**Background**

An educational toy brand sells building kits in several countries and has them made under contract. It wants a wooden hydraulic robot arm kit for children of eight and over. They build it at home or in class, then move small objects with it and see how liquid carries force. It has no electrics.

**Goals**

- Three motions worked by hand from beside the arm: turn, raise and grip.
- Turn through at least 80 degrees.
- Reach at least 350 mm from the turning axis with the arm level.
- Pick a 50 g object, 30 mm across and 50 mm tall, off the table and raise it by at least 240 mm.
- Tilt the object by no more than 5 degrees on the way up.
- Stay where it is left, loaded, with the hands off.
- Need no more than 25 N from a child's thumb.

**Constraints**

- 20,000 kits a year.
- The base is at most 200 x 250 mm, so that two arms share a school desk. The arm must not tip over when loaded at full reach.
- The built kit weighs at most 600 g.
- A child builds it with what a craft box holds. No special tools are supplied.
- Any liquid is harmless and can be replaced at home.
- Indoor use, about 2,000 pick-and-place cycles.
- Toy safety to EN 71-1.
- A toy-shop product of middling price: cost counts for more than fine finish.
- The maker is a contract manufacturer of toys and kits. It has plastics moulding, metal pressing, woodworking, sheet cutting, printing and packing, and the usual suppliers of timber, hardware, rubber goods and tubing.

---

**What 50 g at full reach asks for**

Two cases size the arm. In the first it is level, with 50 g in the gripper. I allow about 43 g for the gripper with its cylinder and 50 g for the boom. About the turning axis, payload, gripper and boom then make some 0.18, 0.11 and 0.05 N m, or 0.34 N m together. In the second case a child raises this load with one thumb, then lets go. The drive must be light enough to push and have enough friction to stay put.

**Water and 5 ml syringes**

Mineral oil would lubricate the seals, but it stains and swells their EPDM rubber. Water is stiff, harmless and comes from the tap. The cheapest cylinder is a disposable syringe, so each motion has two alike, a master and a slave.

Pulling is the weak direction, because only the air's pressure moves the slave. A 5 ml syringe has a bore of 12.45 mm, or 122 mm², which gives about 12 N. Less 3 N of seal drag, 9 N remain. A 3 ml syringe with a bore of about 9 mm would leave 3.4 N, which the turntable can't spare (see below). The 5 ml size has about 53 mm of usable stroke, and the linkages are drawn to fit that.

**Keeping the load upright**

A single boom with a fixed gripper would tilt the load by the whole lift angle. A fourth cylinder at the wrist would correct it, but adds cost and another control. I use a parallelogram: two pairs of links, 227 mm between pivots, on a tower with its pivots 28 mm apart. The wrist then keeps its angle, 8 degrees nose down, without a drive.

From 26 degrees below level to 50 above, the rise is 227 x (sin 50 + sin 26) = 273 mm. The tower pivots stand 26.5 mm behind the turning axis and the pads end about 188 mm ahead of the wrist, so the level reach is 388 mm.

**Lifting with one thumb, and staying there**

The lift syringe stands on a rocking shelf in the tower and pushes a rocking crosshead 36 mm out along the lower links. This uses 40 mm of stroke. A crosshead 55 mm out would lower the force, but needs about 58 mm, more than the syringe has.

With the boom level, the load makes about 0.26 N m on a lever of 34 mm, or 7.6 N. At the top the lever shrinks to 19 mm and the force is about 9 N.

Two seals hold 6 N, which is not enough. So rubber rings on the four axles press the links against the tower and wrist with about 5 N. Eight such faces at friction 0.4 and a mean radius of 6.7 mm hold 8 x 5 x 0.4 x 6.7 = 107 N mm. That adds 3 N when level and nearly 6 N at the top. The tightest place is about 20 degrees above level, on a lever of 29.6 mm: 6 + 107 / 29.6 = 9.6 N hold a load of 8.3 N. Raising it takes up to 15 N at the slave and 21 N at the thumb.

**Turning on a wooden post**

A rack and pinion would give an even torque, but needs wooden teeth and a guide. A crank pin 35.8 mm from the axis needs neither. Ninety degrees take 49 mm of stroke, and the lever is never below 14.7 mm. The pin's foot runs in a groove in the base, whose ends stop the turn, one of them 17 degrees short of dead centre.

Two 88 mm discs, 9 mm apart, turn on a 6 mm beech post. The 0.34 N m over the 12 mm between their middles puts 28 N on each hole. At friction 0.3 and radius 3 mm, the two drag about 0.05 N m. Suction gives 9 N x 14.7 mm = 0.13 N m; the 3 ml syringe would give only 0.05. A PTFE washer carries the weight and keeps the lower disc off the base; a second lies under the collar. If the post takes all the bending, it sees 340 / 21.2 = 16 N/mm². A push of 25 N against the stop, 20 mm above the base, adds up to 500 N mm and makes it 40 N/mm², which sound beech still takes: it breaks at about 110.

**A gripper that closes on the push**

Closing needs the force, so pushing closes the jaws and suction opens them. A slider on the wrist deck drives two links to the jaws' elbows. At 16 N each link carries 11 N on a 12.5 mm lever, which gives 1.6 N at the middle of a pad, 85 mm from the pivot. Two such pads hold 0.5 N if friction exceeds 0.15, and the foam facing should give more. The pads are parallel when 26 mm apart. An elastic band between the elbows takes up play.

**A base that doesn't tip**

The base is 175 x 219 x 9 mm MDF. At 0.74 g/cm³ it weighs 255 g, which gives 0.27 N m about its front edge. The loaded arm pulls the other way with about 0.11 N m. Plywood of 3 mm would weigh about a third and be too light.

**Forty-one pieces from one sheet thickness**

Every flat wooden piece but the base is 3 mm plywood: 41 pieces of 23 shapes. Laser cutting chars the edges that children handle, and our steel-rule dies aren't made for wood. So the sheets are routed with one 1.5 mm cutter. Inside corners therefore have a radius of 0.8 mm, slots run 0.4 mm past what they take, and tenons have relief at their roots, hidden in the mortise. Glued slots are 3.2 mm wide.

Pins, post and axles are sawn from beech dowel and tumbled. Axles of 4.75 mm run directly in 5.0 mm holes: at 15 N shared by two links, the pressure is 7.5 / (4.75 x 3) = 0.5 N/mm². The foam pads are die-cut.

**Bought parts, tubes and the console**

Syringes, O-rings, PTFE washers, rubber bands, a twist tie and soft PVC tube are all stock goods. The tube, 4.8 x 3.2 mm, pushes onto the syringe nozzles. The gripper's tube runs between the upper links and hangs behind the tower, with slack for the full swing. The three masters sit side by side, 44 mm apart, in a loose console that lies on the table or in the hand. At a slave's peak push of 25 N the water reaches 28 N / 122 mm² = 2.3 bar.

**Building and mending it**

1. Glue the post into the base. Build the turntable with the shelf trapped in its tower, set it on the post and glue on the collar.
2. Stand the lift syringe on its shelf, band on the crosshead and add the lower links.
3. Build the gripper on its deck. Set each sliding plate against a slip of paper, so that glue doesn't close the gap.
4. Hang the wrist, add the upper links and push the rings home.
5. Fit the turning syringe in its stand, glue the stand into the base and tie the plunger to the crank pin. Then build the console.
6. Fill, bleed and connect the tubes.

The turning and lifting syringes are held by rings, a band and a tie, so they can be replaced. The gripper's plunger is trapped by the glued slider and the masters by glued ribs. These can't be replaced, the price of a kit without screws.

**Check against the brief**

- Three motions worked from beside the arm: met.
- Turn, 80 degrees: met, 90.
- Reach, 350 mm: met, 388.
- Rise, 240 mm: met, 273.
- Picking up the object: met by geometry. The pads come down to 16 mm above the table, so flat objects are out of reach. Grip on 50 g is to be tested.
- Tilt, 5 degrees: not shown. It is nil by geometry. The load takes up the play in the pivots, 4 x 0.25 = 1 mm on links 18 mm apart at the top, which adds about 3. The jaws' 0.3 mm of play adds about 1 more. Dowels 0.1 mm thin would add another 1.3 and pass the limit, so the tolerances of dowels and holes must be set before release.
- Staying put: the boom holds on paper, by 1.3 N at the tightest place, but on estimated friction. It sinks if the rings lose over a third of their press as the rubber relaxes, so their squeeze must allow for that. With the thumb off, the seals keep only about 6 N on the slider, or 0.6 N at each pad, so the foam needs a friction of 0.4. To be tested; with less, the pads need another facing.
- Thumb, 25 N: 50 / 14.7 + 6 = 9 N to turn, 21 N to lift and 22 N to grip with 16 N at the slider, by estimate. To be tested.
- Base size: met, 175 x 219 mm; the tubes and the console lie outside it.
- Tipping: met, by a factor of about 2.5.
- Mass, 600 g: met, about 480 estimated.
- Craft-box build: met; glue and fingers.
- Harmless liquid: met, tap water. Spills must be wiped up, since MDF and plywood swell.
- 2,000 cycles: to be tested.
- EN 71-1: open. The links' pinch point must go first (see below), then the arm can be tested.
- 20,000 kits a year: not shown. The router hours for 41 x 20,000 = 820,000 pieces must be worked out.
- Cost: not costed; it needs those hours and the prices of the bought parts.

One more trade-off remains. The turn is weaker when the child pulls than when he pushes.

The lift has no separate stop: just past each end the upper and lower links meet, and a child's finger between them would be pinched. Before release the links must be flatter and their pivots further apart, and stops must end the lift, after at least 240 mm of rise, while a finger still has room between the links. The model doesn't have these changes yet: its links still meet just past each end of the lift, and it has no stops there.

design.py (build123d, millimetres) builds the pieces and their assembly, and ends with product, the parts list, where each made piece names the folder of its shop programs. Its other words: bodies: what moves as one, the first standing still; joins: how the copies of a body hold; joints: a tree, each at 0 in the pose drawn; flexible: thin and springy; stops: copies that meet at the end of a range; loops: pins that close a linkage; couples: gears, screws, belts and cables; springs: their two ends; cables: drawn only; order: each copy with the way it comes from, and how far; show: about six seconds of the product at work; bends: pressed aside as the other moves; carries: the load of its use; yearly: how many are made in a year; spec: the ratings, loads, sizes and flows of such a product; drives: what moves each axis; tools: tool points with their payload. Part 1 of 2:

FILE: design.py
"""Wooden hydraulic robot arm kit: turntable, parallelogram boom and gripper, each worked by a pair of water-filled syringes."""
from math import asin, atan2, cos, degrees, hypot, pi, radians, sin, sqrt

from build123d import *


# ---- Stock and fits
PLY = 3
SLOT = 3.2  # glued slot for one sheet
CORNER_R = 1.5
INSIDE_R, CORNER_ROOM = 0.8, 0.4  # a slot's corners are routed round, not die-cut square, and it runs on past what it takes
DOWEL, DOWEL_CHAMFER = 4.75, 0.3  # 3/16 inch beech dowel
RUN_HOLE, GLUE_HOLE = 5, 4.9
ROCK_TAB, ROCK_HOLE, ROCK_FLOAT = 4.7, 6, 0.3  # a square tab that rocks in a round hole, and the room at each of its shoulders
PLAY = 0.2  # between faces that slide on each other; each plate is pushed on dry against a slip of paper, then glued from its outer face
RING_BORE, RING_CORD = 4, 2  # O-ring 4 x 2, drawn unstretched; on a dowel it holds about 10 N, on a tube's end it is a clip
RING_SQUEEZE = 0.2  # pushed home so far, a ring presses with about 5 N
BAND_W, BAND_T = 2.5, 1
AXLE_L, CRANK_PIN_L, LONG_PIN_L, SHORT_PIN_L = 65, 35, 30, 15

# ---- Pose and travel
SLEW, LIFT = -17, 40  # turntable from straight ahead; link chord above level
SLEW_RANGE = [-20, 70]
LIFT_RANGE = [-66, 10]  # from the pose; within a degree of each end the upper links meet the lower ones

# ---- Syringe, 5 ml
PUSH_RATED, PUSH_PEAK, SEAL_DRAG = 16, 25, 3  # newtons that a slave gives; the thumb adds the drag of two seals
SUCTION = 9  # newtons that a slave pulls: the air's pressure on its piston, less its seal's drag
BEST_LEVER, LEAST_SLEW_LEVER, LEAST_LIFT_LEVER = 35, 14.5, 19  # of the slew's crank and of the lift's crosshead
BARREL_D, BORE, BARREL_L = 14.4, 12.45, 62
SHOULDER_D, SHOULDER_H, FLOOR_T = 8, 1.5, 1
LUER_TIP, LUER_TAPER, NOZZLE_L, NOZZLE_BORE = 4, 0.06, 10.5, 2  # male Luer slip cone, ISO 80369-7
NOZZLE_HOLE = 6.2  # the tube passes through the plywood, right up to the barrel's shoulder
FLANGE_L, FLANGE_W, FLANGE_T, FLANGE_END_R = 25, 16.4, 1.8, 5.5
BEAD_H, BEAD_L = 0.3, 0.8  # keeps the plunger in
PLUNGER_L, RIB_W, RIB_T, NECK_W, NECK_L = 74.5, 11.4, 1.2, 8.4, 7
THUMB_D, THUMB_T = 15, 1.6
RIB_SEAT = (RIB_W + RIB_T) / 2 / sqrt(2)  # from the axis to a face that two of the plunger's ribs lie on
SEAL_L, SEAL_CONE, SEAL_LIP, SEAL_WAIST, SEAL_SQUEEZE = 6.5, 0.5, 1.5, 11.6, 0.6
BUTTON_D, BUTTON_STEM_D, BUTTON_Z, BUTTON_T = 9, 7.5, 2.5, 1.5  # holds the seal
BACKING_D, BACKING_T = 12.1, 1
TUBE_D, TUBE_BORE = 4.8, 3.2  # soft PVC, 3/16 x 1/8 inch
TUBE_END_WALL, TUBE_END_NECK, TUBE_END_GRIP = 0.65, 1.5, 0.04  # where the tube is stretched over a Luer cone
ANCHOR_RING_AT = PLY + RING_CORD / 2  # this ring clips the tube and bears on the back of the stand or shelf; the joint holds 20 N of pull
CLIP_RING_AT = 9.5  # a second ring on the slew's tube, at the nozzle's tip

# ---- Base and turntable
BASE_W, BASE_L, BASE_T = 175, 219, 9
AXIS_X, AXIS_Y = -13.5, 5
POST_D, POST_L, POST_GLUE_HOLE, POST_RUN_HOLE = 6, 34, 6.1, 6.3
COLLAR_D, COLLAR_H = 17, 5.5
WASHER_HOLE, WASHER_D, WASHER_T = 6.4, 12, 1.6  # PTFE washer M6: one keeps the lower disc off the base, one lies under the collar
DISC_D, DISC_GAP = 88, 9
LOWER_DISC_Z = BASE_T + WASHER_T
LOWER_DISC_TOP = LOWER_DISC_Z + PLY
UPPER_DISC_Z = LOWER_DISC_TOP + DISC_GAP
UPPER_DISC_TOP = UPPER_DISC_Z + PLY
CLIP_L, CLIP_TOP, CLIP_LAP, CLIP_R = 25, 35.5, 9, 6
CRANK_X, CRANK_Y, CRANK_Z = 31.5, -17, 5
GROOVE_W, GROOVE_DEPTH = 5.8, 6  # in the base under the disc, for the crank pin's foot

# ---- Tower; its outlines are (rearward, up) from the slew axis on the floor
TOWER_X = 21.5  # middle of each plate
TENON_L, FOOT_L = 40, 63  # through the lower and the upper disc
FOOT_FRONT, FOOT_REAR = -33.5, 36
PIVOT_Y, PIVOT_Z, PIVOT_GAP = 26.5, 147, 28
TOWER_FLANKS = [(FOOT_REAR, UPPER_DISC_TOP, 0), (19, 30, 17), (34.5, 55, -10), (PIVOT_Y, PIVOT_Z + PIVOT_GAP, 10),
                (-25, 60, -14), (-14, 28, 19.5), (FOOT_FRONT, UPPER_DISC_TOP, 0)]
SHELF_Y, SHELF_Z, SHELF_DEPTH = 9, 54.5, 24
BRACE_Y, BRACE_Z, BRACE_SPAN, BRACE_RISE, BRACE_LAP = 28, 161.5, 62, 16, 3.5

# ---- Boom; its outlines are (rearward, up) from each link's tower pivot, with the chord level
LINK_L, HUB_R = 227, 9.5
LINK_X = TOWER_X + PLY  # the axles' rings press the links flat on the tower plates and the cheeks: eight friction hinges
CROSSHEAD_AT = (-36, 5)
LOWER_LINK = [(0, 0, HUB_R), (-19.5, 24, -16), (-121, -53.5, 110.5), (-222, 28, -18.5), (-LINK_L, 0, HUB_R), (-215, -14, -8.5),
              (-207, -6.5, 0), (-199, -5, 0), (-122.5, -54.5, -91), (-33, 9, 16), (-19, -26, -20)]
SPARE_NOTCH_AT, SPARE_NOTCH_ANGLE = (-204.5, -1), -65  # the other place for an arch brace
CROWN_U, CROWN_V = -102, 50.5  # highest point of the upper link's centre line
ARCH_SEATS = ((36, 34, 7), (1, -8, 4.5), (-36, -36, 7))  # each brace: its angle from the crown, its lean (forward positive), how deep it sits
ARCH_SPAN, ARCH_RISE, ARCH_INNER_SPAN, ARCH_INNER_RISE, ARCH_LAP = 70, 20, 39, 6, 3.5
CROSSHEAD_H, THUMB_SLOT_L, THUMB_SLOT_W = 22, 18, 2.2
BAND_NOTCH_W, BAND_NOTCH_DEPTH, CROSSHEAD_BAND_X, CORD_D = 3, 2, 12, 1.6
NECK_WRAP = 4.4  # from the plunger's axis to a cord that lies on two ribs behind the thumb plate

# ---- Wrist and gripper, from the lower wrist axle: x across, y rearward, z up, square to the deck
WRIST_PITCH = 8
UPPER_EYE = (PIVOT_GAP * sin(radians(WRIST_PITCH)), PIVOT_GAP * cos(radians(WRIST_PITCH)))
CHEEK = [(0, 0, 9), (*UPPER_EYE, HUB_R), (-18.5, 16.5, -3), (-35, 8.5, 5), (-34, 3, 4), (-12, -4, -3)]
DECK_Z, DECK_TENON_Y, DECK_TENON_L = 5, -25, 17
DECK_REAR, DECK_TAPER_Y, TAIL_W, TAIL_END = 5, -62, 16, 40
PIN_X, JAW_PIVOT_Y, SLIDER_PIN_Y, OVAL_R = 8, -78, -60, 7
GRIP_OPEN, GRIP_SHUT = 19.3, 1.9  # slider travel from where it stands, until the drive links meet the cheeks and until the pads meet
GRIP_SQUEEZE = 1.3  # more travel, to take up the pins' play and press the pads together
GUIDE_SLOT_W, GUIDE_SLOT_END = 5.2, -33
SHOE_TAIL, SHOE_TAIL_R, SHOE_SLOT_L = 17, 3, 13.5  # the shoe takes the plunger's pull at the deck, so the slider can't cock
THUMB_RELIEF_W = 5.6  # clears the thumb plate's rim
FLANGE_Y, STRAP_YS = -11, (10, 22)
SLIDER_W, SLIDER_REAR, THUMB_Y, SLIDER_BAND_Y = 32, 24, 8.3, 19  # lengths from the slider's pins
SLIDER_LOBES = [(0, -8, -CORNER_R), (PIN_X, -1.5, SLIDER_W / 2 - PIN_X)]
ELBOW = (36, -89)
DRIVE_LINK_W, DRIVE_LINK_BOW = 13, 4.5
PAD_X, PAD_FRONT, PAD_L, PAD_H, FOAM_T = 18, -188, 49, 30, 2  # PAD_X: back of the pad plate
PAD_CORNER_R, PAD_SLOT_FROM, PAD_SLOT_L, JAW_TENON_L = 0.5, 19.5, 16.5, 12
JAW_TIP, JAW_HEEL = -178, -146
JAW_BITE = (-8, -113, -41)
JAW_INSIDE = [(PIN_X, JAW_PIVOT_Y, OVAL_R), (19, -104.5, -13), JAW_BITE, (PAD_X, JAW_HEEL, 0)]
JAW_OUTSIDE = [(PAD_X, JAW_TIP, 0), (25, JAW_TIP + 1.5, 1.5), (74.5, -162.5, -42), (-9, -113, 54.5), (*ELBOW, 7)]
TOOTH_R, TOOTH_SINK, TOOTH_FIRST, TOOTH_PITCH, TOOTH_COUNT = 2.6, 0.8, 15, 18, 4
ELASTIC_T = 1.3
DECK_TOP = DECK_Z + PLY
GRIP_AXIS_Z = DECK_TOP + BARREL_D / 2
JAW_Z = DECK_TOP + PLAY / 2
DRIVE_LINK_Z = JAW_Z + PLY + PLAY
SPACER_Z = DRIVE_LINK_Z + PLY + PLAY  # an oval plate between the drive links and the slider
SLIDER_Z = SPACER_Z + PLY
ELBOW_RING_Z = JAW_Z - PLAY / 2 - RING_CORD / 2
ELASTIC_Z = ELBOW_RING_Z - (RING_CORD + ELASTIC_T) / 2
DRIVE_LINK_L = hypot(ELBOW[0] - PIN_X, ELBOW[1] - SLIDER_PIN_Y)

# ---- Slew stand
STAND_X, STAND_Y, STAND_YAW, STAND_AXIS_H = 74, 83, -36, 24.5
SWING_GAP = 0.35  # at the barrel's axis while it rocks on the edge of its shoulder, 5 degrees each way
STAND_W, STAND_HEAD_R, STAND_WAIST, STAND_HIP = 22, 6.5, (16.5, 22, -10), (3, 7, 8)
STAND_FOOT_L, STAND_FOOT_H, STAND_LAP = 34, 15.5, 8
STAND_TENON_L, STAND_TENON_H, STAND_MORTISE_DEPTH = 20, 5.5, 6  # glued into the base
CRANK_REACH = RING_BORE / 2 + RING_CORD + 0.1  # from the crank pin's axis to the thumb plate
TIE_DROP, TIE_NOSE, TIE_SPREAD = 6, 2, 6.6  # below the plunger's axis; half its width before the pin and at the thumb plate's rim
TIE_TAIL_D, TIE_TAIL_L, TIE_TAIL_ANGLE = 2.2, 22, -15  # its two ends, twisted together

# ---- Console; x along the syringes from the nozzle plate's inner face
CONSOLE_X, CONSOLE_Y, CONSOLE_YAW = 195.5, 45, -18
PLATE_L, PLATE_H, SYRINGE_PITCH, BARREL_HOLE = 131, 43, 44, 15.5
RIB_L, RIB_H, RIB_PITCH, RIB_PROUD, RIB_LAP = 97, 17.5, 47, 3.5, 7
CONSOLE_Z = PLATE_H / 2 + RIB_PROUD
MASTER_OUT = {"slew": 13.5, "grip": 22, "lift": 6}  # each piston's tip from its barrel's shoulder


# ---- Outlines
def outline(circles):
    """A face whose edge runs anticlockwise round circles (x, y, r), with straight tangents between them.
    A positive r is a round, a negative one a hollow, 0 a corner."""
    tangents = []
    for (x0, y0, r0), (x1, y1, r1) in zip(circles, circles[1:] + circles[:1]):
        heading = atan2(y1 - y0, x1 - x0) - asin((r1 - r0) / hypot(x1 - x0, y1 - y0))
        out = Vector(sin(heading), -cos(heading))
        tangents.append((Vector(x0, y0) + out * r0, Vector(x1, y1) + out * r1))
    with BuildSketch() as shape:
        with BuildLine():
            for (start, end), (onward, _) in zip(tangents, tangents[1:] + tangents[:1]):
                Line(start, end)
                if (onward - end).length > 1e-6:
                    TangentArc(end, onward, tangent=end - start)
        make_face()
    return shape.sketch


def corners(*points):
    return [(x, y, 0) for x, y in points]


def mirrored(half):
    """The right half of an outline, from the bottom up, and its mirror image."""
    return half + [(-x, y, r) for x, y, r in reversed(half) if x]


def reliefs(*roots):
    """Room for the cutter at a tenon's roots (x, y, way x, way y). The ways run along the tenon, so its mortise hides them."""
    with BuildSketch() as shape:
        with Locations([(x + i * INSIDE_R, y + j * INSIDE_R) for x, y, i, j in roots]):
            Circle(INSIDE_R)
    return shape.sketch


def mortise(tenon_length):
    """A closed slot along x."""
    with BuildSketch() as shape:
        RectangleRounded(tenon_length + SLOT - PLY + 2 * CORNER_ROOM, SLOT, INSIDE_R)
    return shape.sketch


def notch(width=SLOT, length=30):
    """An open slot along +x; what it takes stops at the origin."""
    with BuildSketch() as shape:
        with Locations((-CORNER_ROOM, 0)):
            RectangleRounded(length, width, INSIDE_R, align=(Align.MIN, Align.CENTER))
    return shape.sketch


def thumb_slot(length):
    """A T-slot for a plunger's thumb plate and one of its ribs, open towards +y."""
    with BuildSketch() as shape:
        RectangleRounded(length, THUMB_SLOT_W, INSIDE_R)
        Rectangle(THUMB_SLOT_W, SLIDER_REAR, align=(Align.CENTER, Align.MIN))
    return shape.sketch


def band_notch():
    """A round-bottomed notch for a band, from its floor at the origin along +x."""
    with BuildSketch() as shape:
        with Locations((BAND_NOTCH_W, 0)):
            SlotOverall(2 * BAND_NOTCH_W, BAND_NOTCH_W)
    return shape.sketch


def at(x, y, angle=0):
    return Location((x, y), angle)


def link_arc(angle):
    """Radius of the upper link's centre line on that side of the crown."""
    run = LINK_L + CROWN_U if angle > 0 else -CROWN_U
    return (run**2 + CROWN_V**2) / (2 * CROWN_V)


def on_upper_link(angle, out):
    """The point that lies `out` from the upper link's centre line, at an angle from the crown."""
    r = link_arc(angle)
    return CROWN_U - (r + out) * sin(radians(angle)), CROWN_V - r + (r + out) * cos(radians(angle))


# ---- Base and turntable
def make_base():
    crank_r = hypot(CRANK_X, CRANK_Y)
    spare = degrees((GROOVE_W - DOWEL) / 2 / crank_r)
    first, last = (degrees(atan2(CRANK_Y, CRANK_X)) + SLEW + end for end in SLEW_RANGE)
    with BuildPart() as base:
        with BuildSketch():
            Rectangle(BASE_W, BASE_L)
        extrude(amount=BASE_T)
        with Locations((AXIS_X, AXIS_Y, BASE_T)):
            Hole(POST_GLUE_HOLE / 2)
        with BuildSketch(Plane.XY.offset(BASE_T)):
            with Locations(at(STAND_X, STAND_Y, 90 + STAND_YAW)):
                SlotCenterToCenter(STAND_TENON_L, SLOT)
        extrude(amount=-STAND_MORTISE_DEPTH, mode=Mode.SUBTRACT)
        with BuildSketch(Plane.XY.offset(BASE_T)):
            with BuildLine():
                swing = CenterArc((AXIS_X, AXIS_Y), crank_r, first + spare, last - first - 2 * spare)
            SlotArc(swing, GROOVE_W)
        extrude(amount=-GROOVE_DEPTH, mode=Mode.SUBTRACT)
    return base.part


def dowel(d, length):
    with BuildPart() as rod:
        with BuildSketch():
            Circle(d / 2)
        extrude(amount=length)
        chamfer(rod.edges().filter_by(GeomType.CIRCLE), DOWEL_CHAMFER)
    return rod.part


def make_post():
    return dowel(POST_D, POST_L)


def make_axle():
    return dowel(DOWEL, AXLE_L)


def make_crank_pin():
    return dowel(DOWEL, CRANK_PIN_L)


def make_long_pin():
    return dowel(DOWEL, LONG_PIN_L)


def make_short_pin():
    return dowel(DOWEL, SHORT_PIN_L)


def make_collar():
    with BuildPart() as collar:
        with BuildSketch():
            Circle(COLLAR_D / 2)
            Circle(POST_GLUE_HOLE / 2, mode=Mode.SUBTRACT)
        extrude(amount=COLLAR_H)
    return collar.part


def disc(tenon_length):
    with BuildPart() as plate:
        with BuildSketch():
            Circle(DISC_D / 2)
            Circle(POST_RUN_HOLE / 2, mode=Mode.SUBTRACT)
            with Locations((CRANK_X, CRANK_Y)):
                Circle(GLUE_HOLE / 2, mode=Mode.SUBTRACT)
            with Locations(at(-TOWER_X, 0, 90), at(TOWER_X, 0, 90)):
                add(mortise(tenon_length), mode=Mode.SUBTRACT)
            with PolarLocations(DISC_D / 2 - CLIP_LAP, 2, start_angle=90):
                add(notch(), mode=Mode.SUBTRACT)
        extrude(amount=PLY)
    return plate.part


def make_lower_disc():
    return disc(TENON_L)


def make_upper_disc():
    return disc(FOOT_L)


def make_disc_clip():
    """Hooks over both discs; x runs outward from the slew axis."""
    rim, lap = DISC_D / 2, DISC_D / 2 - CLIP_LAP
    with BuildPart() as clip:
        with BuildSketch():
            add(outline(corners((rim - CLIP_L, LOWER_DISC_TOP), (lap, LOWER_DISC_TOP), (lap, LOWER_DISC_Z), (rim, LOWER_DISC_Z))
                        + [(rim - CLIP_R, CLIP_TOP - CLIP_R, CLIP_R), (rim - CLIP_L + CLIP_R, CLIP_TOP - CLIP_R, CLIP_R)]))
            with Locations(at(lap, UPPER_DISC_Z + PLY / 2, 180)):
                add(notch(), mode=Mode.SUBTRACT)
            add(reliefs((lap, LOWER_DISC_TOP, 0, -1)), mode=Mode.SUBTRACT)
        extrude(amount=PLY)
    return clip.part


def make_tower_plate():
    foot, tenon = FOOT_L / 2, TENON_L / 2
    step = [(foot, UPPER_DISC_TOP), (foot, LOWER_DISC_TOP), (tenon, LOWER_DISC_TOP), (tenon, LOWER_DISC_Z)]
    with BuildPart() as plate:
        with BuildSketch():
            add(outline(corners(*[(-y, z) for y, z in step], *reversed(step)) + TOWER_FLANKS))
            add(reliefs(*[(i * y, z, 0, -1) for i in (-1, 1) for y, z in step[::2]]), mode=Mode.SUBTRACT)
            with Locations((PIVOT_Y, PIVOT_Z), (PIVOT_Y, PIVOT_Z + PIVOT_GAP)):
                Circle(RUN_HOLE / 2, mode=Mode.SUBTRACT)
            with Locations((SHELF_Y, SHELF_Z)):
                Circle(ROCK_HOLE / 2, mode=Mode.SUBTRACT)
            with Locations((BRACE_Y + BRACE_LAP, BRACE_Z)):
                add(notch(), mode=Mode.SUBTRACT)
        extrude(amount=PLY)
    return plate.part


def make_tower_brace():
    with BuildPart() as brace:
        with BuildSketch():
            with BuildLine():
                ThreePointArc((BRACE_SPAN / 2, 0), (0, BRACE_RISE), (-BRACE_SPAN / 2, 0))
                Line((-BRACE_SPAN / 2, 0), (BRACE_SPAN / 2, 0))
            make_face()
            with Locations(at(-TOWER_X, BRACE_LAP, -90), at(TOWER_X, BRACE_LAP, -90)):
                add(notch(), mode=Mode.SUBTRACT)
        extrude(amount=PLY)
    return brace.part


def rocker(between, depth):
    """A plate with a rocking tab at each end, for two side plates whose middles are `between` to each side."""
    half = between - PLY / 2 - ROCK_FLOAT
    with BuildSketch() as shape:
        RectangleRounded(2 * half, depth, CORNER_R)
        Rectangle(2 * between + PLY, ROCK_TAB)
        fillet(shape.vertices().sort_by_distance((0, 0, 0))[:4], INSIDE_R)
    return shape.sketch


def make_shelf():
    with BuildPart() as shelf:
        with BuildSketch():
            add(rocker(TOWER_X, SHELF_DEPTH))
            Circle(NOZZLE_HOLE / 2, mode=Mode.SUBTRACT)
        extrude(amount=PLY)
    return shelf.part


# ---- Boom
def make_crosshead():
    with BuildPart() as crosshead:
        with BuildSketch():
            add(rocker(LINK_X, CROSSHEAD_H))
            RectangleRounded(THUMB_SLOT_L, THUMB_SLOT_W, INSIDE_R, mode=Mode.SUBTRACT)
            with Locations([at(i * CROSSHEAD_BAND_X, j * (CROSSHEAD_H / 2 - BAND_NOTCH_DEPTH), j * 90) for i in (-1, 1) for j in (-1, 1)]):
                add(band_notch(), mode=Mode.SUBTRACT)
        extrude(amount=PLY)
    return crosshead.part


def make_lower_link():
    with BuildPart() as link:
        with BuildSketch():
            add(outline(LOWER_LINK))
            with Locations((0, 0), (-LINK_L, 0)):
                Circle(RUN_HOLE / 2, mode=Mode.SUBTRACT)
            with Locations(CROSSHEAD_AT):
                Circle(ROCK_HOLE / 2, mode=Mode.SUBTRACT)
            with Locations(at(*SPARE_NOTCH_AT, SPARE_NOTCH_ANGLE)):
                add(notch(), mode=Mode.SUBTRACT)
        extrude(amount=PLY)
    return link.part


def make_upper_link():
    front = degrees(asin((LINK_L + CROWN_U) / link_arc(1)))
    rear = degrees(asin(CROWN_U / link_arc(-1)))
    with BuildPart() as link:
        with BuildSketch():
            with BuildLine():
                for end, way in ((front, -1), (rear, 1)):
                    inner = TangentArc(on_upper_link(0, -HUB_R), on_upper_link(end, -HUB_R), tangent=(way, 0))
                    outer = TangentArc(on_upper_link(0, HUB_R), on_upper_link(end, HUB_R), tangent=(way, 0))
                    TangentArc(outer @ 1, inner @ 1, tangent=outer % 1)
            make_face()
            with Locations((0, 0), (-LINK_L, 0)):
                Circle(RUN_HOLE / 2, mode=Mode.SUBTRACT)
            with Locations([at(*on_upper_link(angle, HUB_R - sink), 90 + lean) * Pos(ARCH_LAP, 0) for angle, lean, sink in ARCH_SEATS]):
                add(notch(), mode=Mode.SUBTRACT)
        extrude(amount=PLY)
    return link.part


def make_arch_brace():
    with BuildPart() as brace:
        with BuildSketch():
            with BuildLine():
                outer = ThreePointArc((ARCH_SPAN / 2, 0), (0, ARCH_RISE), (-ARCH_SPAN / 2, 0))
                inner = ThreePointArc((ARCH_INNER_SPAN / 2, 0), (0, ARCH_INNER_RISE), (-ARCH_INNER_SPAN / 2, 0))
                Line(outer @ 0, inner @ 0)
                Line(outer @ 1, inner @ 1)
            make_face()
            with Locations(at(-LINK_X, ARCH_LAP, -90), at(LINK_X, ARCH_LAP, -90)):
                add(notch(), mode=Mode.SUBTRACT)
        extrude(amount=PLY)
    return brace.part


# ---- Wrist and gripper
def make_cheek():
    with BuildPart() as cheek:
        with BuildSketch():
            add(outline(CHEEK))
            with Locations((0, 0), UPPER_EYE):
                Circle(RUN_HOLE / 2, mode=Mode.SUBTRACT)
            with Locations((DECK_TENON_Y, DECK_Z + PLY / 2)):
                add(mortise(DECK_TENON_L), mode=Mode.SUBTRACT)
        extrude(amount=PLY)
    return cheek.part


def make_deck():
    half, tail = TOWER_X - PLY / 2, TAIL_W / 2
    front, rear = DECK_TENON_Y - DECK_TENON_L / 2, DECK_TENON_Y + DECK_TENON_L / 2
    shut, opened = SLIDER_PIN_Y - GRIP_SHUT - GRIP_SQUEEZE, SLIDER_PIN_Y + GRIP_OPEN
    with BuildPart() as deck:
        with BuildSketch():
            add(outline(mirrored([(PIN_X, JAW_PIVOT_Y, OVAL_R), (half - OVAL_R, DECK_TAPER_Y, OVAL_R),
                                  *corners((half, front), (half + PLY, front), (half + PLY, rear), (half, rear)),
                                  (half - PLY, DECK_REAR - PLY, PLY), (tail + PLY, DECK_REAR + PLY, -PLY), (tail - PLY, TAIL_END - PLY, PLY)])))
            add(reliefs(*[(i * half, y, i, 0) for i in (-1, 1) for y in (front, rear)]), mode=Mode.SUBTRACT)
            with Locations((-PIN_X, JAW_PIVOT_Y), (PIN_X, JAW_PIVOT_Y)):
                Circle(GLUE_HOLE / 2, mode=Mode.SUBTRACT)
            with Locations((-PIN_X, GUIDE_SLOT_END), (PIN_X, GUIDE_SLOT_END)):
                RectangleRounded(GUIDE_SLOT_W, GUIDE_SLOT_END - shut + DOWEL / 2, INSIDE_R, align=(Align.CENTER, Align.MAX), mode=Mode.SUBTRACT)
            with Locations((0, (shut + opened) / 2 + THUMB_Y)):
                SlotCenterToCenter(opened - shut + THUMB_T, THUMB_RELIEF_W, rotation=90, mode=Mode.SUBTRACT)
            with Locations((0, FLANGE_Y)):
                SlotCenterToCenter(FLANGE_W, THUMB_SLOT_W, mode=Mode.SUBTRACT)
        extrude(amount=PLY)
    return deck.part


def make_oval_plate():
    with BuildPart() as plate:
        with BuildSketch():
            SlotCenterToCenter(2 * PIN_X, 2 * OVAL_R)
            with Locations((-PIN_X, 0), (PIN_X, 0)):
                Circle(GLUE_HOLE / 2, mode=Mode.SUBTRACT)
        extrude(amount=PLY)
    return plate.part


def make_slider():
    half = SLIDER_W / 2
    with BuildPart() as slider:
        with BuildSketch():
            add(outline(mirrored([*SLIDER_LOBES, (half - CORNER_R, SLIDER_REAR - CORNER_R, CORNER_R)])))
            with Locations((-PIN_X, 0), (PIN_X, 0)):
                Circle(GLUE_HOLE / 2, mode=Mode.SUBTRACT)
            with Locations((0, THUMB_Y)):
                add(thumb_slot(THUMB_SLOT_L), mode=Mode.SUBTRACT)
            with Locations(at(half - BAND_NOTCH_DEPTH, SLIDER_BAND_Y), at(BAND_NOTCH_DEPTH - half, SLIDER_BAND_Y, 180)):
                add(band_notch(), mode=Mode.SUBTRACT)
        extrude(amount=PLY)
    return slider.part


def make_slider_shoe():
    """The slider's lowest plate, which runs on the deck."""
    with BuildPart() as shoe:
        with BuildSketch():
            add(outline(mirrored([(PIN_X, 0, OVAL_R), (SHOE_TAIL_R, SHOE_TAIL - SHOE_TAIL_R, SHOE_TAIL_R)])))
            with Locations((-PIN_X, 0), (PIN_X, 0)):
                Circle(GLUE_HOLE / 2, mode=Mode.SUBTRACT)
            with Locations((0, THUMB_Y)):
                add(thumb_slot(SHOE_SLOT_L), mode=Mode.SUBTRACT)
        extrude(amount=PLY)
    return shoe.part


def make_drive_link():
    """From the slider's pin at the origin to the elbow pin on +x."""
    with BuildPart() as link:
        with BuildSketch():
            with BuildLine():
                bow = ThreePointArc((0, 0), (DRIVE_LINK_L / 2, DRIVE_LINK_BOW), (DRIVE_LINK_L, 0))
            SlotArc(bow, DRIVE_LINK_W)
            Circle(RUN_HOLE / 2, mode=Mode.SUBTRACT)
            with Locations((DRIVE_LINK_L, 0)):
                Circle(GLUE_HOLE / 2, mode=Mode.SUBTRACT)
        extrude(amount=PLY)
    return link.part


def make_jaw():
    front = PAD_FRONT + PAD_SLOT_FROM
    rear, tip = front + JAW_TENON_L, PAD_X - PLY + PLAY
    bite_x, bite_y, bite_r = JAW_BITE
    with BuildPart() as jaw:
        with BuildSketch():
            add(outline(JAW_INSIDE + corners((PAD_X, rear), (tip, rear), (tip, front), (PAD_X, front)) + JAW_OUTSIDE))
            add(reliefs((PAD_X, rear, -1, 0), (PAD_X, front, -1, 0)), mode=Mode.SUBTRACT)
            with Locations((bite_x, bite_y)):
                with PolarLocations(TOOTH_SINK - bite_r, TOOTH_COUNT, TOOTH_FIRST, -TOOTH_PITCH * TOOTH_COUNT):
                    Circle(TOOTH_R)
            with Locations((PIN_X, JAW_PIVOT_Y), ELBOW):
                Circle(RUN_HOLE / 2, mode=Mode.SUBTRACT)
        extrude(amount=PLY)
    return jaw.part


def make_pad_plate():
    """x runs rearward from the front edge. The T-slot takes the jaw's tenon with the pad lengthwise or upright."""
    with BuildPart() as plate:
        with BuildSketch():
            Rectangle(PAD_L, PAD_H, align=(Align.MIN, Align.CENTER))
            with Locations(at(PAD_SLOT_FROM, 0)):
                add(notch(length=PAD_SLOT_L - SLOT / 2), mode=Mode.SUBTRACT)
            with Locations(at(PAD_SLOT_FROM + PAD_SLOT_L - SLOT / 2, 0, 90)):
                add(mortise(JAW_TENON_L), mode=Mode.SUBTRACT)
        extrude(amount=PLY)
    return plate.part


def make_pad():
    with BuildPart() as pad:
        with BuildSketch():
            RectangleRounded(PAD_L, PAD_H, PAD_CORNER_R, align=(Align.MIN, Align.CENTER))
        extrude(amount=FOAM_T)
    return pad.part


# ---- Slew stand
def make_stand():
    with BuildPart() as stand:
        with BuildSketch():
            add(outline(mirrored([(STAND_W / 2, 0, 0), STAND_HIP, STAND_WAIST, (0, STAND_AXIS_H, STAND_HEAD_R)])))
            with Locations((0, STAND_AXIS_H)):
                Circle(NOZZLE_HOLE / 2, mode=Mode.SUBTRACT)
            with Locations(at(0, STAND_LAP, -90)):
                add(notch(), mode=Mode.SUBTRACT)
        extrude(amount=PLY)
    return stand.part


def make_stand_foot():
    half, tenon = STAND_FOOT_L / 2, STAND_TENON_L / 2
    with BuildPart() as foot:
        with BuildSketch():
            with BuildLine():
                ThreePointArc((half, 0), (0, STAND_FOOT_H), (-half, 0))
                Polyline((-half, 0), (-tenon, 0), (-tenon, -STAND_TENON_H), (tenon, -STAND_TENON_H), (tenon, 0), (half, 0))
            make_face()
            add(reliefs((-tenon, 0, 0, -1), (tenon, 0, 0, -1)), mode=Mode.SUBTRACT)
            with Locations(at(0, STAND_LAP, 90)):
                add(notch(), mode=Mode.SUBTRACT)
        extrude(amount=PLY)
    return foot.part


# ---- Console
def console_plate(hole):
    with BuildPart() as plate:
        with BuildSketch():
            SlotOverall(PLATE_L, PLATE_H)
            with GridLocations(SYRINGE_PITCH, 0, 3, 1):
                Circle(hole / 2, mode=Mode.SUBTRACT)
            with Locations([at(i * RIB_PITCH / 2, j * (PLATE_H / 2 - RIB_LAP), j * 90) for i in (-1, 1) for j in (-1, 1)]):
                add(notch(), mode=Mode.SUBTRACT)
        extrude(amount=PLY)
    return plate.part


def make_flange_plate():
    return console_plate(BARREL_HOLE)


def make_nozzle_plate():
    return console_plate(NOZZLE_HOLE)


def make_console_rib():
    """x from the nozzle plate's inner face, y outward from the notches' floors. The wide notch holds both flange plates on the flanges."""
    with BuildPart() as rib:
        with BuildSketch():
            with Locations((BARREL_L / 2, RIB_LAP + RIB_PROUD - RIB_H / 2)):
                SlotOverall(RIB_L, RIB_H)
            with Locations(at(-PLY / 2, 0, -90)):
                add(notch(), mode=Mode.SUBTRACT)
            with Locations(at(BARREL_L - FLANGE_T / 2, 0, -90)):
                add(notch(PLY + FLANGE_T + SLOT), mode=Mode.SUBTRACT)
        extrude(amount=PLY)
    return rib.part


# ---- Bought: syringes, washers, rings, bands and the tie
def make_barrel():
    """The shoulder is at the origin, the nozzle points to -z."""
    wing = FLANGE_L / 2 - FLANGE_END_R
    with BuildPart() as barrel:
        with BuildSketch(Plane.XZ):
            Polygon((NOZZLE_BORE / 2, -NOZZLE_L), (LUER_TIP / 2, -NOZZLE_L), ((LUER_TIP + LUER_TAPER * NOZZLE_L) / 2, 0), (SHOULDER_D / 2, 0), (BARREL_D / 2, SHOULDER_H),
                    (BARREL_D / 2, BARREL_L), (BORE / 2 - BEAD_H, BARREL_L), (BORE / 2 - BEAD_H, BARREL_L - BEAD_L), (BORE / 2, BARREL_L - BEAD_L),
                    (BORE / 2, FLOOR_T + SHOULDER_H), (SHOULDER_D / 2, FLOOR_T), (NOZZLE_BORE / 2, FLOOR_T), align=None)
        revolve(axis=Axis.Z)
        with BuildSketch(Plane.XY.offset(BARREL_L - FLANGE_T)):
            add(outline([(wing, 0, FLANGE_END_R), (0, 0, FLANGE_W / 2), (-wing, 0, FLANGE_END_R), (0, 0, FLANGE_W / 2)]))
            Circle(BARREL_D / 2, mode=Mode.SUBTRACT)
        extrude(amount=FLANGE_T)
    return barrel.part


def seal_button():
    return [(BUTTON_STEM_D / 2, SEAL_L), (BUTTON_STEM_D / 2, BUTTON_Z + BUTTON_T), (BUTTON_D / 2, BUTTON_Z + BUTTON_T), (BUTTON_D / 2, BUTTON_Z), (0, BUTTON_Z)]


def make_seal():
    """Its tip is at the origin."""
    lip, waist, first = (BORE + SEAL_SQUEEZE) / 2, SEAL_WAIST / 2, SHOULDER_H
    with BuildPart() as seal:
        with BuildSketch(Plane.XZ):
            Polygon((0, 0), (SHOULDER_D / 2, 0), (lip, first), (lip, first + SEAL_LIP), (waist, first + SEAL_LIP + SEAL_CONE), (waist, SEAL_L - SEAL_LIP - SEAL_CONE),
                    (lip, SEAL_L - SEAL_LIP), (lip, SEAL_L), *seal_button(), align=None)
        revolve(axis=Axis.Z)
    return seal.part


def make_plunger():
    """Measured from the seal's tip; the thumb plate is at +z."""
    back, thumb = SEAL_L + BACKING_T, PLUNGER_L - THUMB_T
    rib = [(RIB_W / 2, back), (RIB_W / 2, thumb - NECK_L), (NECK_W / 2, thumb)]
    with BuildPart() as plunger:
        with BuildSketch(Plane.XZ):
            Polygon(*reversed(seal_button()), (BACKING_D / 2, SEAL_L), (BACKING_D / 2, back), (0, back), align=None)
        revolve(axis=Axis.Z)
        with BuildSketch(Plane.XZ, Plane.YZ):
            Polygon(*rib, *[(-r, z) for r, z in reversed(rib)], align=None)
        extrude(amount=RIB_T / 2, both=True)
        with BuildSketch(Plane.XY.offset(thumb)):
            Circle(THUMB_D / 2)
        extrude(amount=THUMB_T)
        fillet(plunger.faces().sort_by(Axis.Z)[-1].edges(), THUMB_T / 3)
    return plunger.part


def make_tube_end():
    """The end of a tube as it sits on a Luer cone; the mouth is at the origin and the tube leaves along -z."""
    tip = LUER_TIP / 2 - TUBE_END_GRIP
    mouth, neck = tip + LUER_TAPER * NOZZLE_L / 2, -NOZZLE_L - TUBE_END_NECK
    with BuildPart() as end:
        with BuildSketch(Plane.XZ):
            Polygon((mouth, 0), (tip, -NOZZLE_L), (TUBE_BORE / 2, neck), (TUBE_D / 2, neck), (tip + TUBE_END_WALL, -NOZZLE_L), (mouth + TUBE_END_WALL, 0), align=None)
        revolve(axis=Axis.Z)
    return end.part


def make_thrust_washer():
    with BuildPart() as washer:
        with BuildSketch():
            Circle(WASHER_D / 2)
            Circle(WASHER_HOLE / 2, mode=Mode.SUBTRACT)
        extrude(amount=WASHER_T)
    return washer.part


def make_ring():
    with BuildPart() as ring:
        Torus((RING_BORE + RING_CORD) / 2, RING_CORD / 2)
    return ring.part


def band(round_what, width=BAND_W, thickness=BAND_T):
    """A rubber band, stretched round the circles (x, y, r)."""
    with BuildPart() as loop:
        with BuildSketch():
            add(outline([(x, y, r + thickness) for x, y, r in round_what]))
            add(outline(round_what), mode=Mode.SUBTRACT)
        extrude(amount=width / 2, both=True)
    return loop.part


def make_barrel_band():
    return band([(-TAIL_W / 2, DECK_Z, 0), (TAIL_W / 2, DECK_Z, 0), (TAIL_W / 2, DECK_TOP, 0), (0, GRIP_AXIS_Z, BARREL_D / 2), (-TAIL_W / 2, DECK_TOP, 0)])


def make_slider_band():
    floor = SLIDER_W / 2 - BAND_NOTCH_DEPTH + BAND_T / 2
    return band(mirrored(corners((RIB_T / 2, GRIP_AXIS_Z - RIB_W / 2), (floor, SLIDER_Z), (floor, SLIDER_Z + PLY), (RIB_T / 2, GRIP_AXIS_Z + RIB_W / 2))))


def make_jaw_elastic():
    return band([(-ELBOW[0], 0, DOWEL / 2), (ELBOW[0], 0, DOWEL / 2)], ELASTIC_T, ELASTIC_T)


def cord(points, closed):
    """A round cord with a knee at each point; an open one ends one diameter short of its first and last points."""
    knees = [Vector(p) for p in points + points[:closed]]
    runs = [(a + (b - a).normalized() * CORD_D, b - (b - a).normalized() * CORD_D) for a, b in zip(knees, knees[1:])]
    with BuildPart() as length:
        with BuildLine() as path:
            for start, end in runs:
                Line(start, end)
            for (start, end), (onward, _) in zip(runs, runs[1:] + runs[:closed]):
                TangentArc(end, onward, tangent=end - start)
        with BuildSketch(path.wire() ^ 0):
            Circle(CORD_D / 2)
        sweep(path=path.wire())
    return length.part


def make_crosshead_band():
    """In the crosshead's frame, down its face between the notches. Behind it, the top slings the plunger's neck under the thumb plate
    and draws the rim into the slot; the bottom goes round the plunger's ribs."""
    r, high, x = CORD_D / 2, CROSSHEAD_H / 2 - BAND_NOTCH_DEPTH + CORD_D / 2, CROSSHEAD_BAND_X
    return cord(mirrored([(THUMB_D / 2, -THUMB_T / 2 - r, -RIB_SEAT - NECK_WRAP), (x, high, -r), (x, high, PLY + r),
                          (x, -high, PLY + r), (x, -high, -r), (RIB_SEAT + r, -high, -2 * RIB_SEAT - r)]), closed=True)


def make_crank_tie():
    """Round the crank pin at the origin, past both sides of the thumb plate on +y, and one full turn round the plunger's neck behind it."""
    front, back = -(DOWEL + CORD_D) / 2, CRANK_REACH + THUMB_T + CORD_D / 2
    low, high, beside = TIE_DROP - NECK_WRAP, TIE_DROP + NECK_WRAP, back + CORD_D + PLAY
    first, last = Vector(TIE_SPREAD, back), Vector(TIE_NOSE, front)
    twist, lap = (first + last) / 2, (first - last).normalized() * (CORD_D - PLAY)
    with BuildPart() as tie:
        add(cord([twist - lap, first, (-NECK_WRAP, back, low), (-NECK_WRAP, back, high), (NECK_WRAP, beside, high), (NECK_WRAP, beside, low),
                  (-THUMB_D / 2, beside, 0), (-TIE_NOSE, front, 0), last, twist + lap], closed=False))
        with BuildSketch(Plane(twist, z_dir=Vector(1, 0).rotate(Axis.Z, TIE_TAIL_ANGLE)).offset(-TIE_TAIL_D / 2)):
            Circle(TIE_TAIL_D / 2)
        extrude(amount=TIE_TAIL_L)
    return tie.part


# ---- Where the links stand
def spot(frame, x=0, y=0, z=0):
    return [round(v, 4) for v in (frame * Pos(x, y, z)).position]


def way(frame, x=0, y=0, z=0):
    return [round(v, 6) for v in ((frame * Pos(x, y, z)).position - frame.position).normalized()]


def side(x):
    """An upright plate, lengthwise, with its middle at x."""
    return Location(Plane.YZ.offset(x - PLY / 2))


def across(y=0):
    """An upright plate, crosswise, with its middle at y."""
    return Location(Plane.XZ.offset(-y - PLY / 2))


def level(z, flip=False):
    """A level plate with its underside at z; flipped, it is its own mirror image."""
    return Pos(0, 0, z + PLY) * Rot(0, 180, 0) if flip else Pos(0, 0, z)

TOWER = Pos(AXIS_X, AXIS_Y) * Rot(0, 0, SLEW)
LOWER = TOWER * Pos(0, PIVOT_Y, PIVOT_Z) * Rot(-LIFT, 0, 0)
UPPER = TOWER * Pos(0, PIVOT_Y, PIVOT_Z + PIVOT_GAP) * Rot(-LIFT, 0, 0)
WRIST = LOWER * Pos(0, -LINK_L) * Rot(LIFT + WRIST_PITCH, 0, 0)
SLIDER = WRIST * Pos(0, SLIDER_PIN_Y)
AXLES = [LOWER, LOWER * Pos(0, -LINK_L), UPPER, UPPER * Pos(0, -LINK_L)]
ARCHES = [UPPER * Pos(0, *on_upper_link(angle, HUB_R - sink)) * Rot(lean, 0, 0) for angle, lean, sink in ARCH_SEATS]
DRIVE_LINK = Pos(PIN_X, SLIDER_PIN_Y) * Rot(0, 0, degrees(atan2(ELBOW[1] - SLIDER_PIN_Y, ELBOW[0] - PIN_X)))
PAD = WRIST * Pos(0, PAD_FRONT, JAW_Z + PLY / 2)

CROSSHEAD_OFFSET = RIB_SEAT + PLY / 2  # two ribs lie on the crosshead's back, and the thumb plate's rim goes right through its slot
_, RAM_Y, RAM_Z = (TOWER.inverse() * LOWER * Pos(0, *CROSSHEAD_AT)).position - Vector(0, SHELF_Y, SHELF_Z)
RAM_L = sqrt(RAM_Y**2 + RAM_Z**2 - CROSSHEAD_OFFSET**2)
SHELF = TOWER * Pos(0, SHELF_Y, SHELF_Z) * Rot(-degrees(atan2(RAM_Y, RAM_Z) + atan2(CROSSHEAD_OFFSET, RAM_L)), 0, 0)
CROSSHEAD = SHELF * Pos(0, 0, RAM_L) * across(-CROSSHEAD_OFFSET)

CRANK = (TOWER * Pos(CRANK_X, CRANK_Y)).position
CRANK_DISTANCE = hypot(STAND_X - CRANK.X, STAND_Y - CRANK.Y)
STAND = Pos(STAND_X, STAND_Y, BASE_T) * Rot(0, 0, STAND_YAW)
SLEW_RAM = Pos(STAND_X, STAND_Y, BASE_T + STAND_AXIS_H) * Rot(0, 0, -degrees(atan2(STAND_X - CRANK.X, STAND_Y - CRANK.Y)))
TIE = SLEW_RAM * Pos(0, -CRANK_DISTANCE, -TIE_DROP)
CONSOLE = Pos(CONSOLE_X, CONSOLE_Y, CONSOLE_Z) * Rot(0, 0, CONSOLE_YAW)

# Each syringe: where its barrel stands, and its piston's tip from the barrel's shoulder
GRIP_SHOULDER_Y = FLANGE_Y - FLANGE_T / 2 + BARREL_L
SLAVES = {
    "slew": (SLEW_RAM * Pos(0, -PLY / 2 - SWING_GAP) * Rot(90, 0, 0), CRANK_DISTANCE - PLY / 2 - SWING_GAP - CRANK_REACH - PLUNGER_L),
    "lift": (SHELF * Pos(0, 0, PLY / 2), RAM_L - PLY / 2 + THUMB_T / 2 - PLUNGER_L),
    "grip": (WRIST * Pos(0, GRIP_SHOULDER_Y, GRIP_AXIS_Z) * Rot(90, 0, 0), GRIP_SHOULDER_Y - SLIDER_PIN_Y - THUMB_Y + THUMB_T / 2 - PLUNGER_L),
}
MASTERS = {name: (CONSOLE * Pos(0, k * SYRINGE_PITCH) * Location(Plane.YZ), MASTER_OUT[name]) for name, k in (("slew", -1), ("lift", 1), ("grip", 0))}
SYRINGES = [*SLAVES.values(), *MASTERS.values()]
FLANGE_TURNS, PLUNGER_TURNS = (90, 0, 90, 0, 0, 0), (45, 45, 0, 0, 0, 0)
PISTONS = [frame * Pos(0, 0, out) for frame, out in SYRINGES]
TUBE_ENDS = [frame for frame, _ in SYRINGES]

if __name__ == "__main__":
    ring, oval, long_pin, short_pin = make_ring(), make_oval_plate(), make_long_pin(), make_short_pin()
    tower_plate, clip, lower_link, upper_link, arch, axle = make_tower_plate(), make_disc_clip(), make_lower_link(), make_upper_link(), make_arch_brace(), make_axle()
    cheek, jaw, drive_link, pad_plate, pad, barrel_band = make_cheek(), make_jaw(), make_drive_link(), make_pad_plate(), make_pad(), make_barrel_band()
    flange_plate, rib, barrel, plunger, seal = make_flange_plate(), make_console_rib(), make_barrel(), make_plunger(), make_seal()
    tube_end, washer, sides = make_tube_end(), make_thrust_washer(), (1, -1)
    oval_zs = (DECK_Z - PLAY / 2 - PLY, SPACER_Z, SLIDER_Z + PLY)
    assembly = Compound(children=[
        Location() * make_base(),  # Base-1
        Pos(AXIS_X, AXIS_Y) * make_post(),  # Post-1
        *[Pos(AXIS_X, AXIS_Y, z) * washer for z in (BASE_T, UPPER_DISC_TOP)],  # Thrust washer
        Pos(AXIS_X, AXIS_Y, UPPER_DISC_TOP + WASHER_T) * make_collar(),  # Collar-1
        TOWER * level(LOWER_DISC_Z) * make_lower_disc(),  # Lower disc-1
        TOWER * level(UPPER_DISC_Z) * make_upper_disc(),  # Upper disc-1
        *[TOWER * Rot(0, 0, turn) * side(0) * clip for turn in (180, 0)],  # Disc clip
        *[TOWER * side(i * TOWER_X) * tower_plate for i in sides],  # Tower plate
        TOWER * Pos(0, BRACE_Y) * level(BRACE_Z - PLY / 2) * make_tower_brace(),  # Tower brace-1
        SHELF * level(-PLY / 2) * make_shelf(),  # Shelf-1
        CROSSHEAD * make_crosshead(),  # Crosshead-1
        CROSSHEAD * make_crosshead_band(),  # Crosshead band-1
        *[LOWER * side(i * LINK_X) * lower_link for i in sides],  # Lower link
        *[UPPER * side(i * LINK_X) * upper_link for i in sides],  # Upper link
        *[frame * across() * arch for frame in ARCHES],  # Arch brace
        *[frame * Location(Plane.YZ.offset(-AXLE_L / 2)) * axle for frame in AXLES],  # Axle
        *[frame * Location(Plane.YZ.offset(i * (LINK_X + (PLY + RING_CORD) / 2 - RING_SQUEEZE))) * ring for frame in AXLES for i in sides],  # Ring
        *[WRIST * side(i * TOWER_X) * cheek for i in sides],  # Cheek
        WRIST * level(DECK_Z) * make_deck(),  # Deck-1
        *[WRIST * Pos(0, JAW_PIVOT_Y) * level(z) * oval for z in (DECK_Z - PLY, DRIVE_LINK_Z)],  # Oval plate
        *[SLIDER * level(z) * oval for z in oval_zs],  # Oval plate
        SLIDER * level(JAW_Z) * make_slider_shoe(),  # Slider shoe-1
        SLIDER * level(SLIDER_Z) * make_slider(),  # Slider-1
        *[SLIDER * Pos(i * PIN_X, 0, SLIDER_Z + 2 * PLY - LONG_PIN_L) * long_pin for i in sides],  # Long pin
        TOWER * Pos(CRANK_X, CRANK_Y, CRANK_Z) * make_crank_pin(),  # Crank pin-1
        *[WRIST * Pos(i * x, y, DRIVE_LINK_Z + PLY - SHORT_PIN_L) * short_pin for x, y in ((PIN_X, JAW_PIVOT_Y), ELBOW) for i in sides],  # Short pin
        *[WRIST * Pos(i * ELBOW[0], ELBOW[1], ELBOW_RING_Z) * ring for i in sides],  # Ring
        *[WRIST * level(JAW_Z, i < 0) * jaw for i in sides],  # Jaw
        *[WRIST * level(DRIVE_LINK_Z, i < 0) * DRIVE_LINK * drive_link for i in sides],  # Drive link
        *[PAD * side(i * (PAD_X - PLY / 2)) * pad_plate for i in sides],  # Pad plate
        *[PAD * Location(Plane.YZ.offset(i * (PAD_X - PLY - FOAM_T / 2) - FOAM_T / 2)) * pad for i in sides],  # Pad
        WRIST * Pos(0, ELBOW[1], ELASTIC_Z) * make_jaw_elastic(),  # Jaw elastic-1
        *[WRIST * Location(Plane.XZ.offset(-y)) * barrel_band for y in STRAP_YS],  # Barrel band
        SLIDER * Location(Plane.XZ.offset(-SLIDER_BAND_Y)) * make_slider_band(),  # Slider band-1
        STAND * across() * make_stand(),  # Stand-1
        STAND * side(0) * make_stand_foot(),  # Stand foot-1
        TIE * make_crank_tie(),  # Crank tie-1
        TIE * Pos(0, 0, (CORD_D + RING_CORD) / 2) * ring,  # Ring-11
        *[frame * Pos(0, 0, -ANCHOR_RING_AT) * ring for frame in TUBE_ENDS[:2]],  # Ring
        TUBE_ENDS[0] * Pos(0, 0, -CLIP_RING_AT) * ring,  # Ring-14
        *[frame * tube_end for frame in TUBE_ENDS],  # Tube end
        CONSOLE * side(-PLY / 2) * make_nozzle_plate(),  # Nozzle plate-1
        *[CONSOLE * side(x) * flange_plate for x in (BARREL_L - FLANGE_T - PLY / 2, BARREL_L + PLY / 2)],  # Flange plate
        *[CONSOLE * Rot(turn, 0, 0) * Pos(0, 0, PLATE_H / 2 - RIB_LAP) * across(i * RIB_PITCH / 2) * rib for turn in (0, 180) for i in sides],  # Console rib
        *[frame * Rot(0, 0, turn) * barrel for (frame, _), turn in zip(SYRINGES, FLANGE_TURNS)],  # Barrel
        *[piston * seal for piston in PISTONS],  # Seal
        *[piston * Rot(0, 0, turn) * plunger for piston, turn in zip(PISTONS, PLUNGER_TURNS)],  # Plunger
    ])


# ---- The product
def copies(name, *numbers):
    return [f"{name}-{n}" for n in numbers]


def glued(name, *others):
    return [[name, other, "glue"] for other in others]


def put(names, frame, x=0, y=0, z=0, travel=40):
    return {"put": names if isinstance(names, list) else [names], "from": way(frame, x, y, z), "travel": travel}


def tied(name):
    return {"put": [name], "in_place": "tied"}


def syringe(n):
    return [f"Barrel-{n}", f"Seal-{n}", f"Plunger-{n}"]


def hinge(name, on, moves, frame, axis, **more):
    return {"name": name, "type": "hinge", "on": on, "moves": moves, "at": spot(frame), "axis": way(frame, *axis), **more}


def slide(name, on, moves, frame, axis, **more):
    return {**hinge(name, on, moves, frame, axis, **more), "type": "slide"}


def torque(newtons, lever):
    return round(newtons * lever / 1000, 3)


def pinned(first, second, frame, axis):
    return {"between": [first, second], "at": spot(frame), "axis": way(frame, *axis)}


def through(body, frame, point, heading):
    return [body, spot(frame, *point), way(frame, *heading)]


def tube_way(name):
    """From the slave's nozzle to the master's."""
    mouth = (0, 0, -NOZZLE_L)
    return [through(SLAVE_BODIES[name][0], SLAVES[name][0], mouth, DOWN), *TUBE_WAYS[name], through("base", MASTERS[name][0], mouth, UP)]


def tube(name):
    return {"d": TUBE_D, "finish": "clear", "through": tube_way(name)}


def water(name):
    """The column of water inside that tube, from piston to piston."""
    (slave, slave_out), (master, master_out) = SLAVES[name], MASTERS[name]
    return {"d": NOZZLE_BORE - PLAY, "finish": "clear", "through": [
        through(SLAVE_BODIES[name][1], slave, (0, 0, slave_out), DOWN), *tube_way(name), through(f"{name} master", master, (0, 0, master_out), UP)]}


FLOOR, ACROSS, UP, DOWN, FORWARD = Location(), (-1, 0, 0), (0, 0, 1), (0, 0, -1), (0, -1, 0)
PEAK_BAR = round(10 * (PUSH_PEAK + SEAL_DRAG) / (pi * BORE**2 / 4), 1)
SYRINGE = "syringe 5 ml, three-part, Luer slip, used as a hydraulic cylinder"
PLYWOOD = ("Lower disc", "Upper disc", "Disc clip", "Tower plate", "Tower brace", "Shelf", "Crosshead", "Lower link", "Upper link", "Arch brace",
           "Cheek", "Deck", "Oval plate", "Slider", "Slider shoe", "Jaw", "Drive link", "Pad plate", "Stand", "Stand foot", "Nozzle plate", "Flange plate", "Console rib")
BEECH = ("Post", "Collar", "Axle", "Crank pin", "Long pin", "Short pin")
WHITE_BAND = {"material": "rubber NR", "finish": "white plastic", "flexible": True}
CONSOLE_PLATES = ("Nozzle plate-1", "Flange plate-1", "Flange plate-2")
SLAVE_BODIES = {"slew": ("slew barrel", "slew plunger"), "lift": ("shelf", "lift plunger"), "grip": ("wrist", "slider")}
TUBE_WAYS = {
    "slew": [through("base", FLOOR, (108, 104, 33), (1, -0.15, -0.05)), through("base", FLOOR, (149, 79, 27), (0.45, -1, -0.45)),
             through("base", FLOOR, (153, 32, 13), (-0.1, -1, 0.15))],
    "lift": [through("turntable", TOWER, (2.8, 13.2, 33.5), (0.55, 0.83, -1)), through("turntable", TOWER, (9.4, 23.2, 28.5), (0.55, 0.83, 0)),
             through("turntable", TOWER, (16, 46, 28), (0, 1, -0.15)), through("base", FLOOR, (12, 88, 12), (0.1, 1, 0)),
             through("base", FLOOR, (73, 116, 10), (1, 0.05, -0.15)), through("base", FLOOR, (141, 132, 3), (1, -0.05, 0)),
             through("base", FLOOR, (175, 107, 17), (0.55, -0.7, 0.4))],
    "grip": [through("upper links", UPPER, (7, -102, 55), (0.1, 1, -0.05)), through("upper links", UPPER, (12, -25, 29), (0, 1, -0.72)),
             through("turntable", TOWER, (16, 50, 162), (-0.15, 0.5, -0.85)), through("base", FLOOR, (-13, 108, 98), (0.1, 0.4, -0.9)),
             through("base", FLOOR, (21, 103, 52), (0.85, -0.4, -0.3)), through("base", FLOOR, (87, 61, 43), (0.9, -0.4, -0.2)),
             through("base", FLOOR, (138, 52, 28), (1, -0.05, -0.2))],
}

product = {
    "name": "Wooden hydraulic robot arm kit",
    "yearly": 20000,
    "pieces": {
        "Base": {"folder": "base", "material": "MDF", "finish": "MDF"},
        **{name: {"folder": name.lower().replace(" ", "_"), "material": "plywood", "finish": "beech"} for name in PLYWOOD},
        **{name: {"folder": name.lower().replace(" ", "_"), "material": "beech", "finish": "beech"} for name in BEECH},
        "Pad": {"folder": "pad", "material": "foam", "finish": "#f7e03c foam"},
        "Barrel": {"bought": SYRINGE, "material": "PP", "finish": "clear", "grams": 2.7},
        "Plunger": {"bought": SYRINGE, "material": "PP", "finish": "#ece6e0 plastic", "grams": 2},
        "Seal": {"bought": SYRINGE, "material": "rubber EPDM", "finish": "black rubber", "grams": 0.6},
        "Tube end": {"bought": "soft PVC tube 4.8 x 3.2", "material": "PVC", "finish": "clear", "grams": 0.1, "flexible": True},
        "Ring": {"bought": "ORING 4x2", "material": "rubber NBR", "finish": "black rubber"},
        "Thrust washer": {"bought": "ptfe washer M6, 6.4 x 12 x 1.6", "material": "ptfe", "finish": "white plastic", "grams": 0.28},
        "Crank tie": {"bought": "twist tie 1.6 x 100, plastic-coated wire", "material": "PVC", "finish": "white plastic", "grams": 0.3, "flexible": True},
        "Crosshead band": {"bought": "rubber band 40 x 1.6 x 1.6", "grams": 0.2, **WHITE_BAND},
        "Barrel band": {"bought": "rubber band 20 x 2.5 x 1", "grams": 0.1, **WHITE_BAND},
        "Slider band": {"bought": "rubber band 25 x 2.5 x 1", "grams": 0.15, **WHITE_BAND},
        "Jaw elastic": {"bought": "rubber band 60 x 1.3 x 1.3", "grams": 0.2, **WHITE_BAND, "finish": "#cdb99c plastic"},
    },
    "bodies": {
        "base": ["Base-1", "Post-1", *copies("Thrust washer", 1, 2), "Collar-1", "Stand-1", "Stand foot-1"],
        "turntable": ["Lower disc-1", "Upper disc-1", *copies("Disc clip", 1, 2), *copies("Tower plate", 1, 2), "Tower brace-1", "Crank pin-1", "Ring-11"],
        # Each axle is free to turn in all four of its holes; it is counted with its links
        "lower links": [*copies("Lower link", 1, 2), *copies("Axle", 1, 2), *copies("Ring", 1, 2, 3, 4)],
        "upper links": [*copies("Upper link", 1, 2), *copies("Arch brace", 1, 2, 3), *copies("Axle", 3, 4), *copies("Ring", 5, 6, 7, 8)],
        "wrist": [*copies("Cheek", 1, 2), "Deck-1", *copies("Oval plate", 1, 2), *copies("Short pin", 1, 2), "Barrel-3", "Tube end-3", *copies("Barrel band", 1, 2), "Jaw elastic-1"],
        "slider": ["Slider-1", "Slider shoe-1", *copies("Oval plate", 3, 4, 5), *copies("Long pin", 1, 2), *syringe(3)[1:], "Slider band-1"],
        "near jaw": ["Jaw-1", "Pad plate-1", "Pad-1"],
        "far jaw": ["Jaw-2", "Pad plate-2", "Pad-2"],
        "near drive link": ["Drive link-1", "Short pin-3", "Ring-9"],
        "far drive link": ["Drive link-2", "Short pin-4", "Ring-10"],
        "shelf": ["Shelf-1", "Barrel-2", "Tube end-2", "Ring-13"],
        "lift plunger": [*syringe(2)[1:], "Crosshead-1", "Crosshead band-1"],
        "slew barrel": ["Barrel-1", "Tube end-1", *copies("Ring", 12, 14)],
        "slew plunger": [*syringe(1)[1:], "Crank tie-1"],
        **{f"{name} master": syringe(n)[1:] for n, name in enumerate(MASTERS, 4)},
    },
    "joins": [
        *glued("Post-1", "Base-1", "Collar-1"),
        *[join for name in ("Lower disc-1", "Upper disc-1") for join in glued(name, *copies("Tower plate", 1, 2), *copies("Disc clip", 1, 2), "Crank pin-1")],
        *glued("Tower brace-1", *copies("Tower plate", 1, 2)),
        *[join for name in copies("Arch brace", 1, 2, 3) for join in glued(name, *copies("Upper link", 1, 2))],
        *glued("Deck-1", *copies("Cheek", 1, 2)),
        *[join for name in copies("Short pin", 1, 2) for join in glued(name, "Deck-1", *copies("Oval plate", 1, 2))],
        *[join for name in copies("Long pin", 1, 2) for join in glued(name, "Slider-1", "Slider shoe-1", *copies("Oval plate", 3, 4, 5))],
        *[join for n in (1, 2) for join in glued(f"Pad plate-{n}", f"Jaw-{n}", f"Pad-{n}") + glued(f"Drive link-{n}", f"Short pin-{n + 2}")],
        *glued("Stand-1", "Stand foot-1"), *glued("Base-1", "Stand-1", "Stand foot-1"),
        *[join for name in copies("Console rib", 1, 2, 3, 4) for join in glued(name, *CONSOLE_PLATES)],
        *[[f"Ring-{n}", name, "press"] for n, name in enumerate([*copies("Axle", 1, 1, 2, 2, 3, 3, 4, 4), *copies("Short pin", 3, 4), "Crank pin-1", *copies("Tube end", 1, 2, 1)], 1)],
        *[[f"Tube end-{n}", f"Barrel-{n}", "press"] for n in range(1, 7)],
        # The boom's weight stands the barrel on the shelf, and the ring beneath keeps it from lifting
        ["Barrel-2", "Shelf-1", "rests"],
        # The rubber bands are closed loops, stretched round both pieces and not knotted
        *[[name, other, "tie"] for name in copies("Barrel band", 1, 2) for other in ("Deck-1", "Barrel-3")],
        ["Slider band-1", "Slider-1", "tie"], ["Slider band-1", "Plunger-3", "tie"],
        ["Crosshead band-1", "Crosshead-1", "tie"], ["Crosshead band-1", "Plunger-2", "tie"],
        ["Crank tie-1", "Plunger-1", "tie"],
    ],
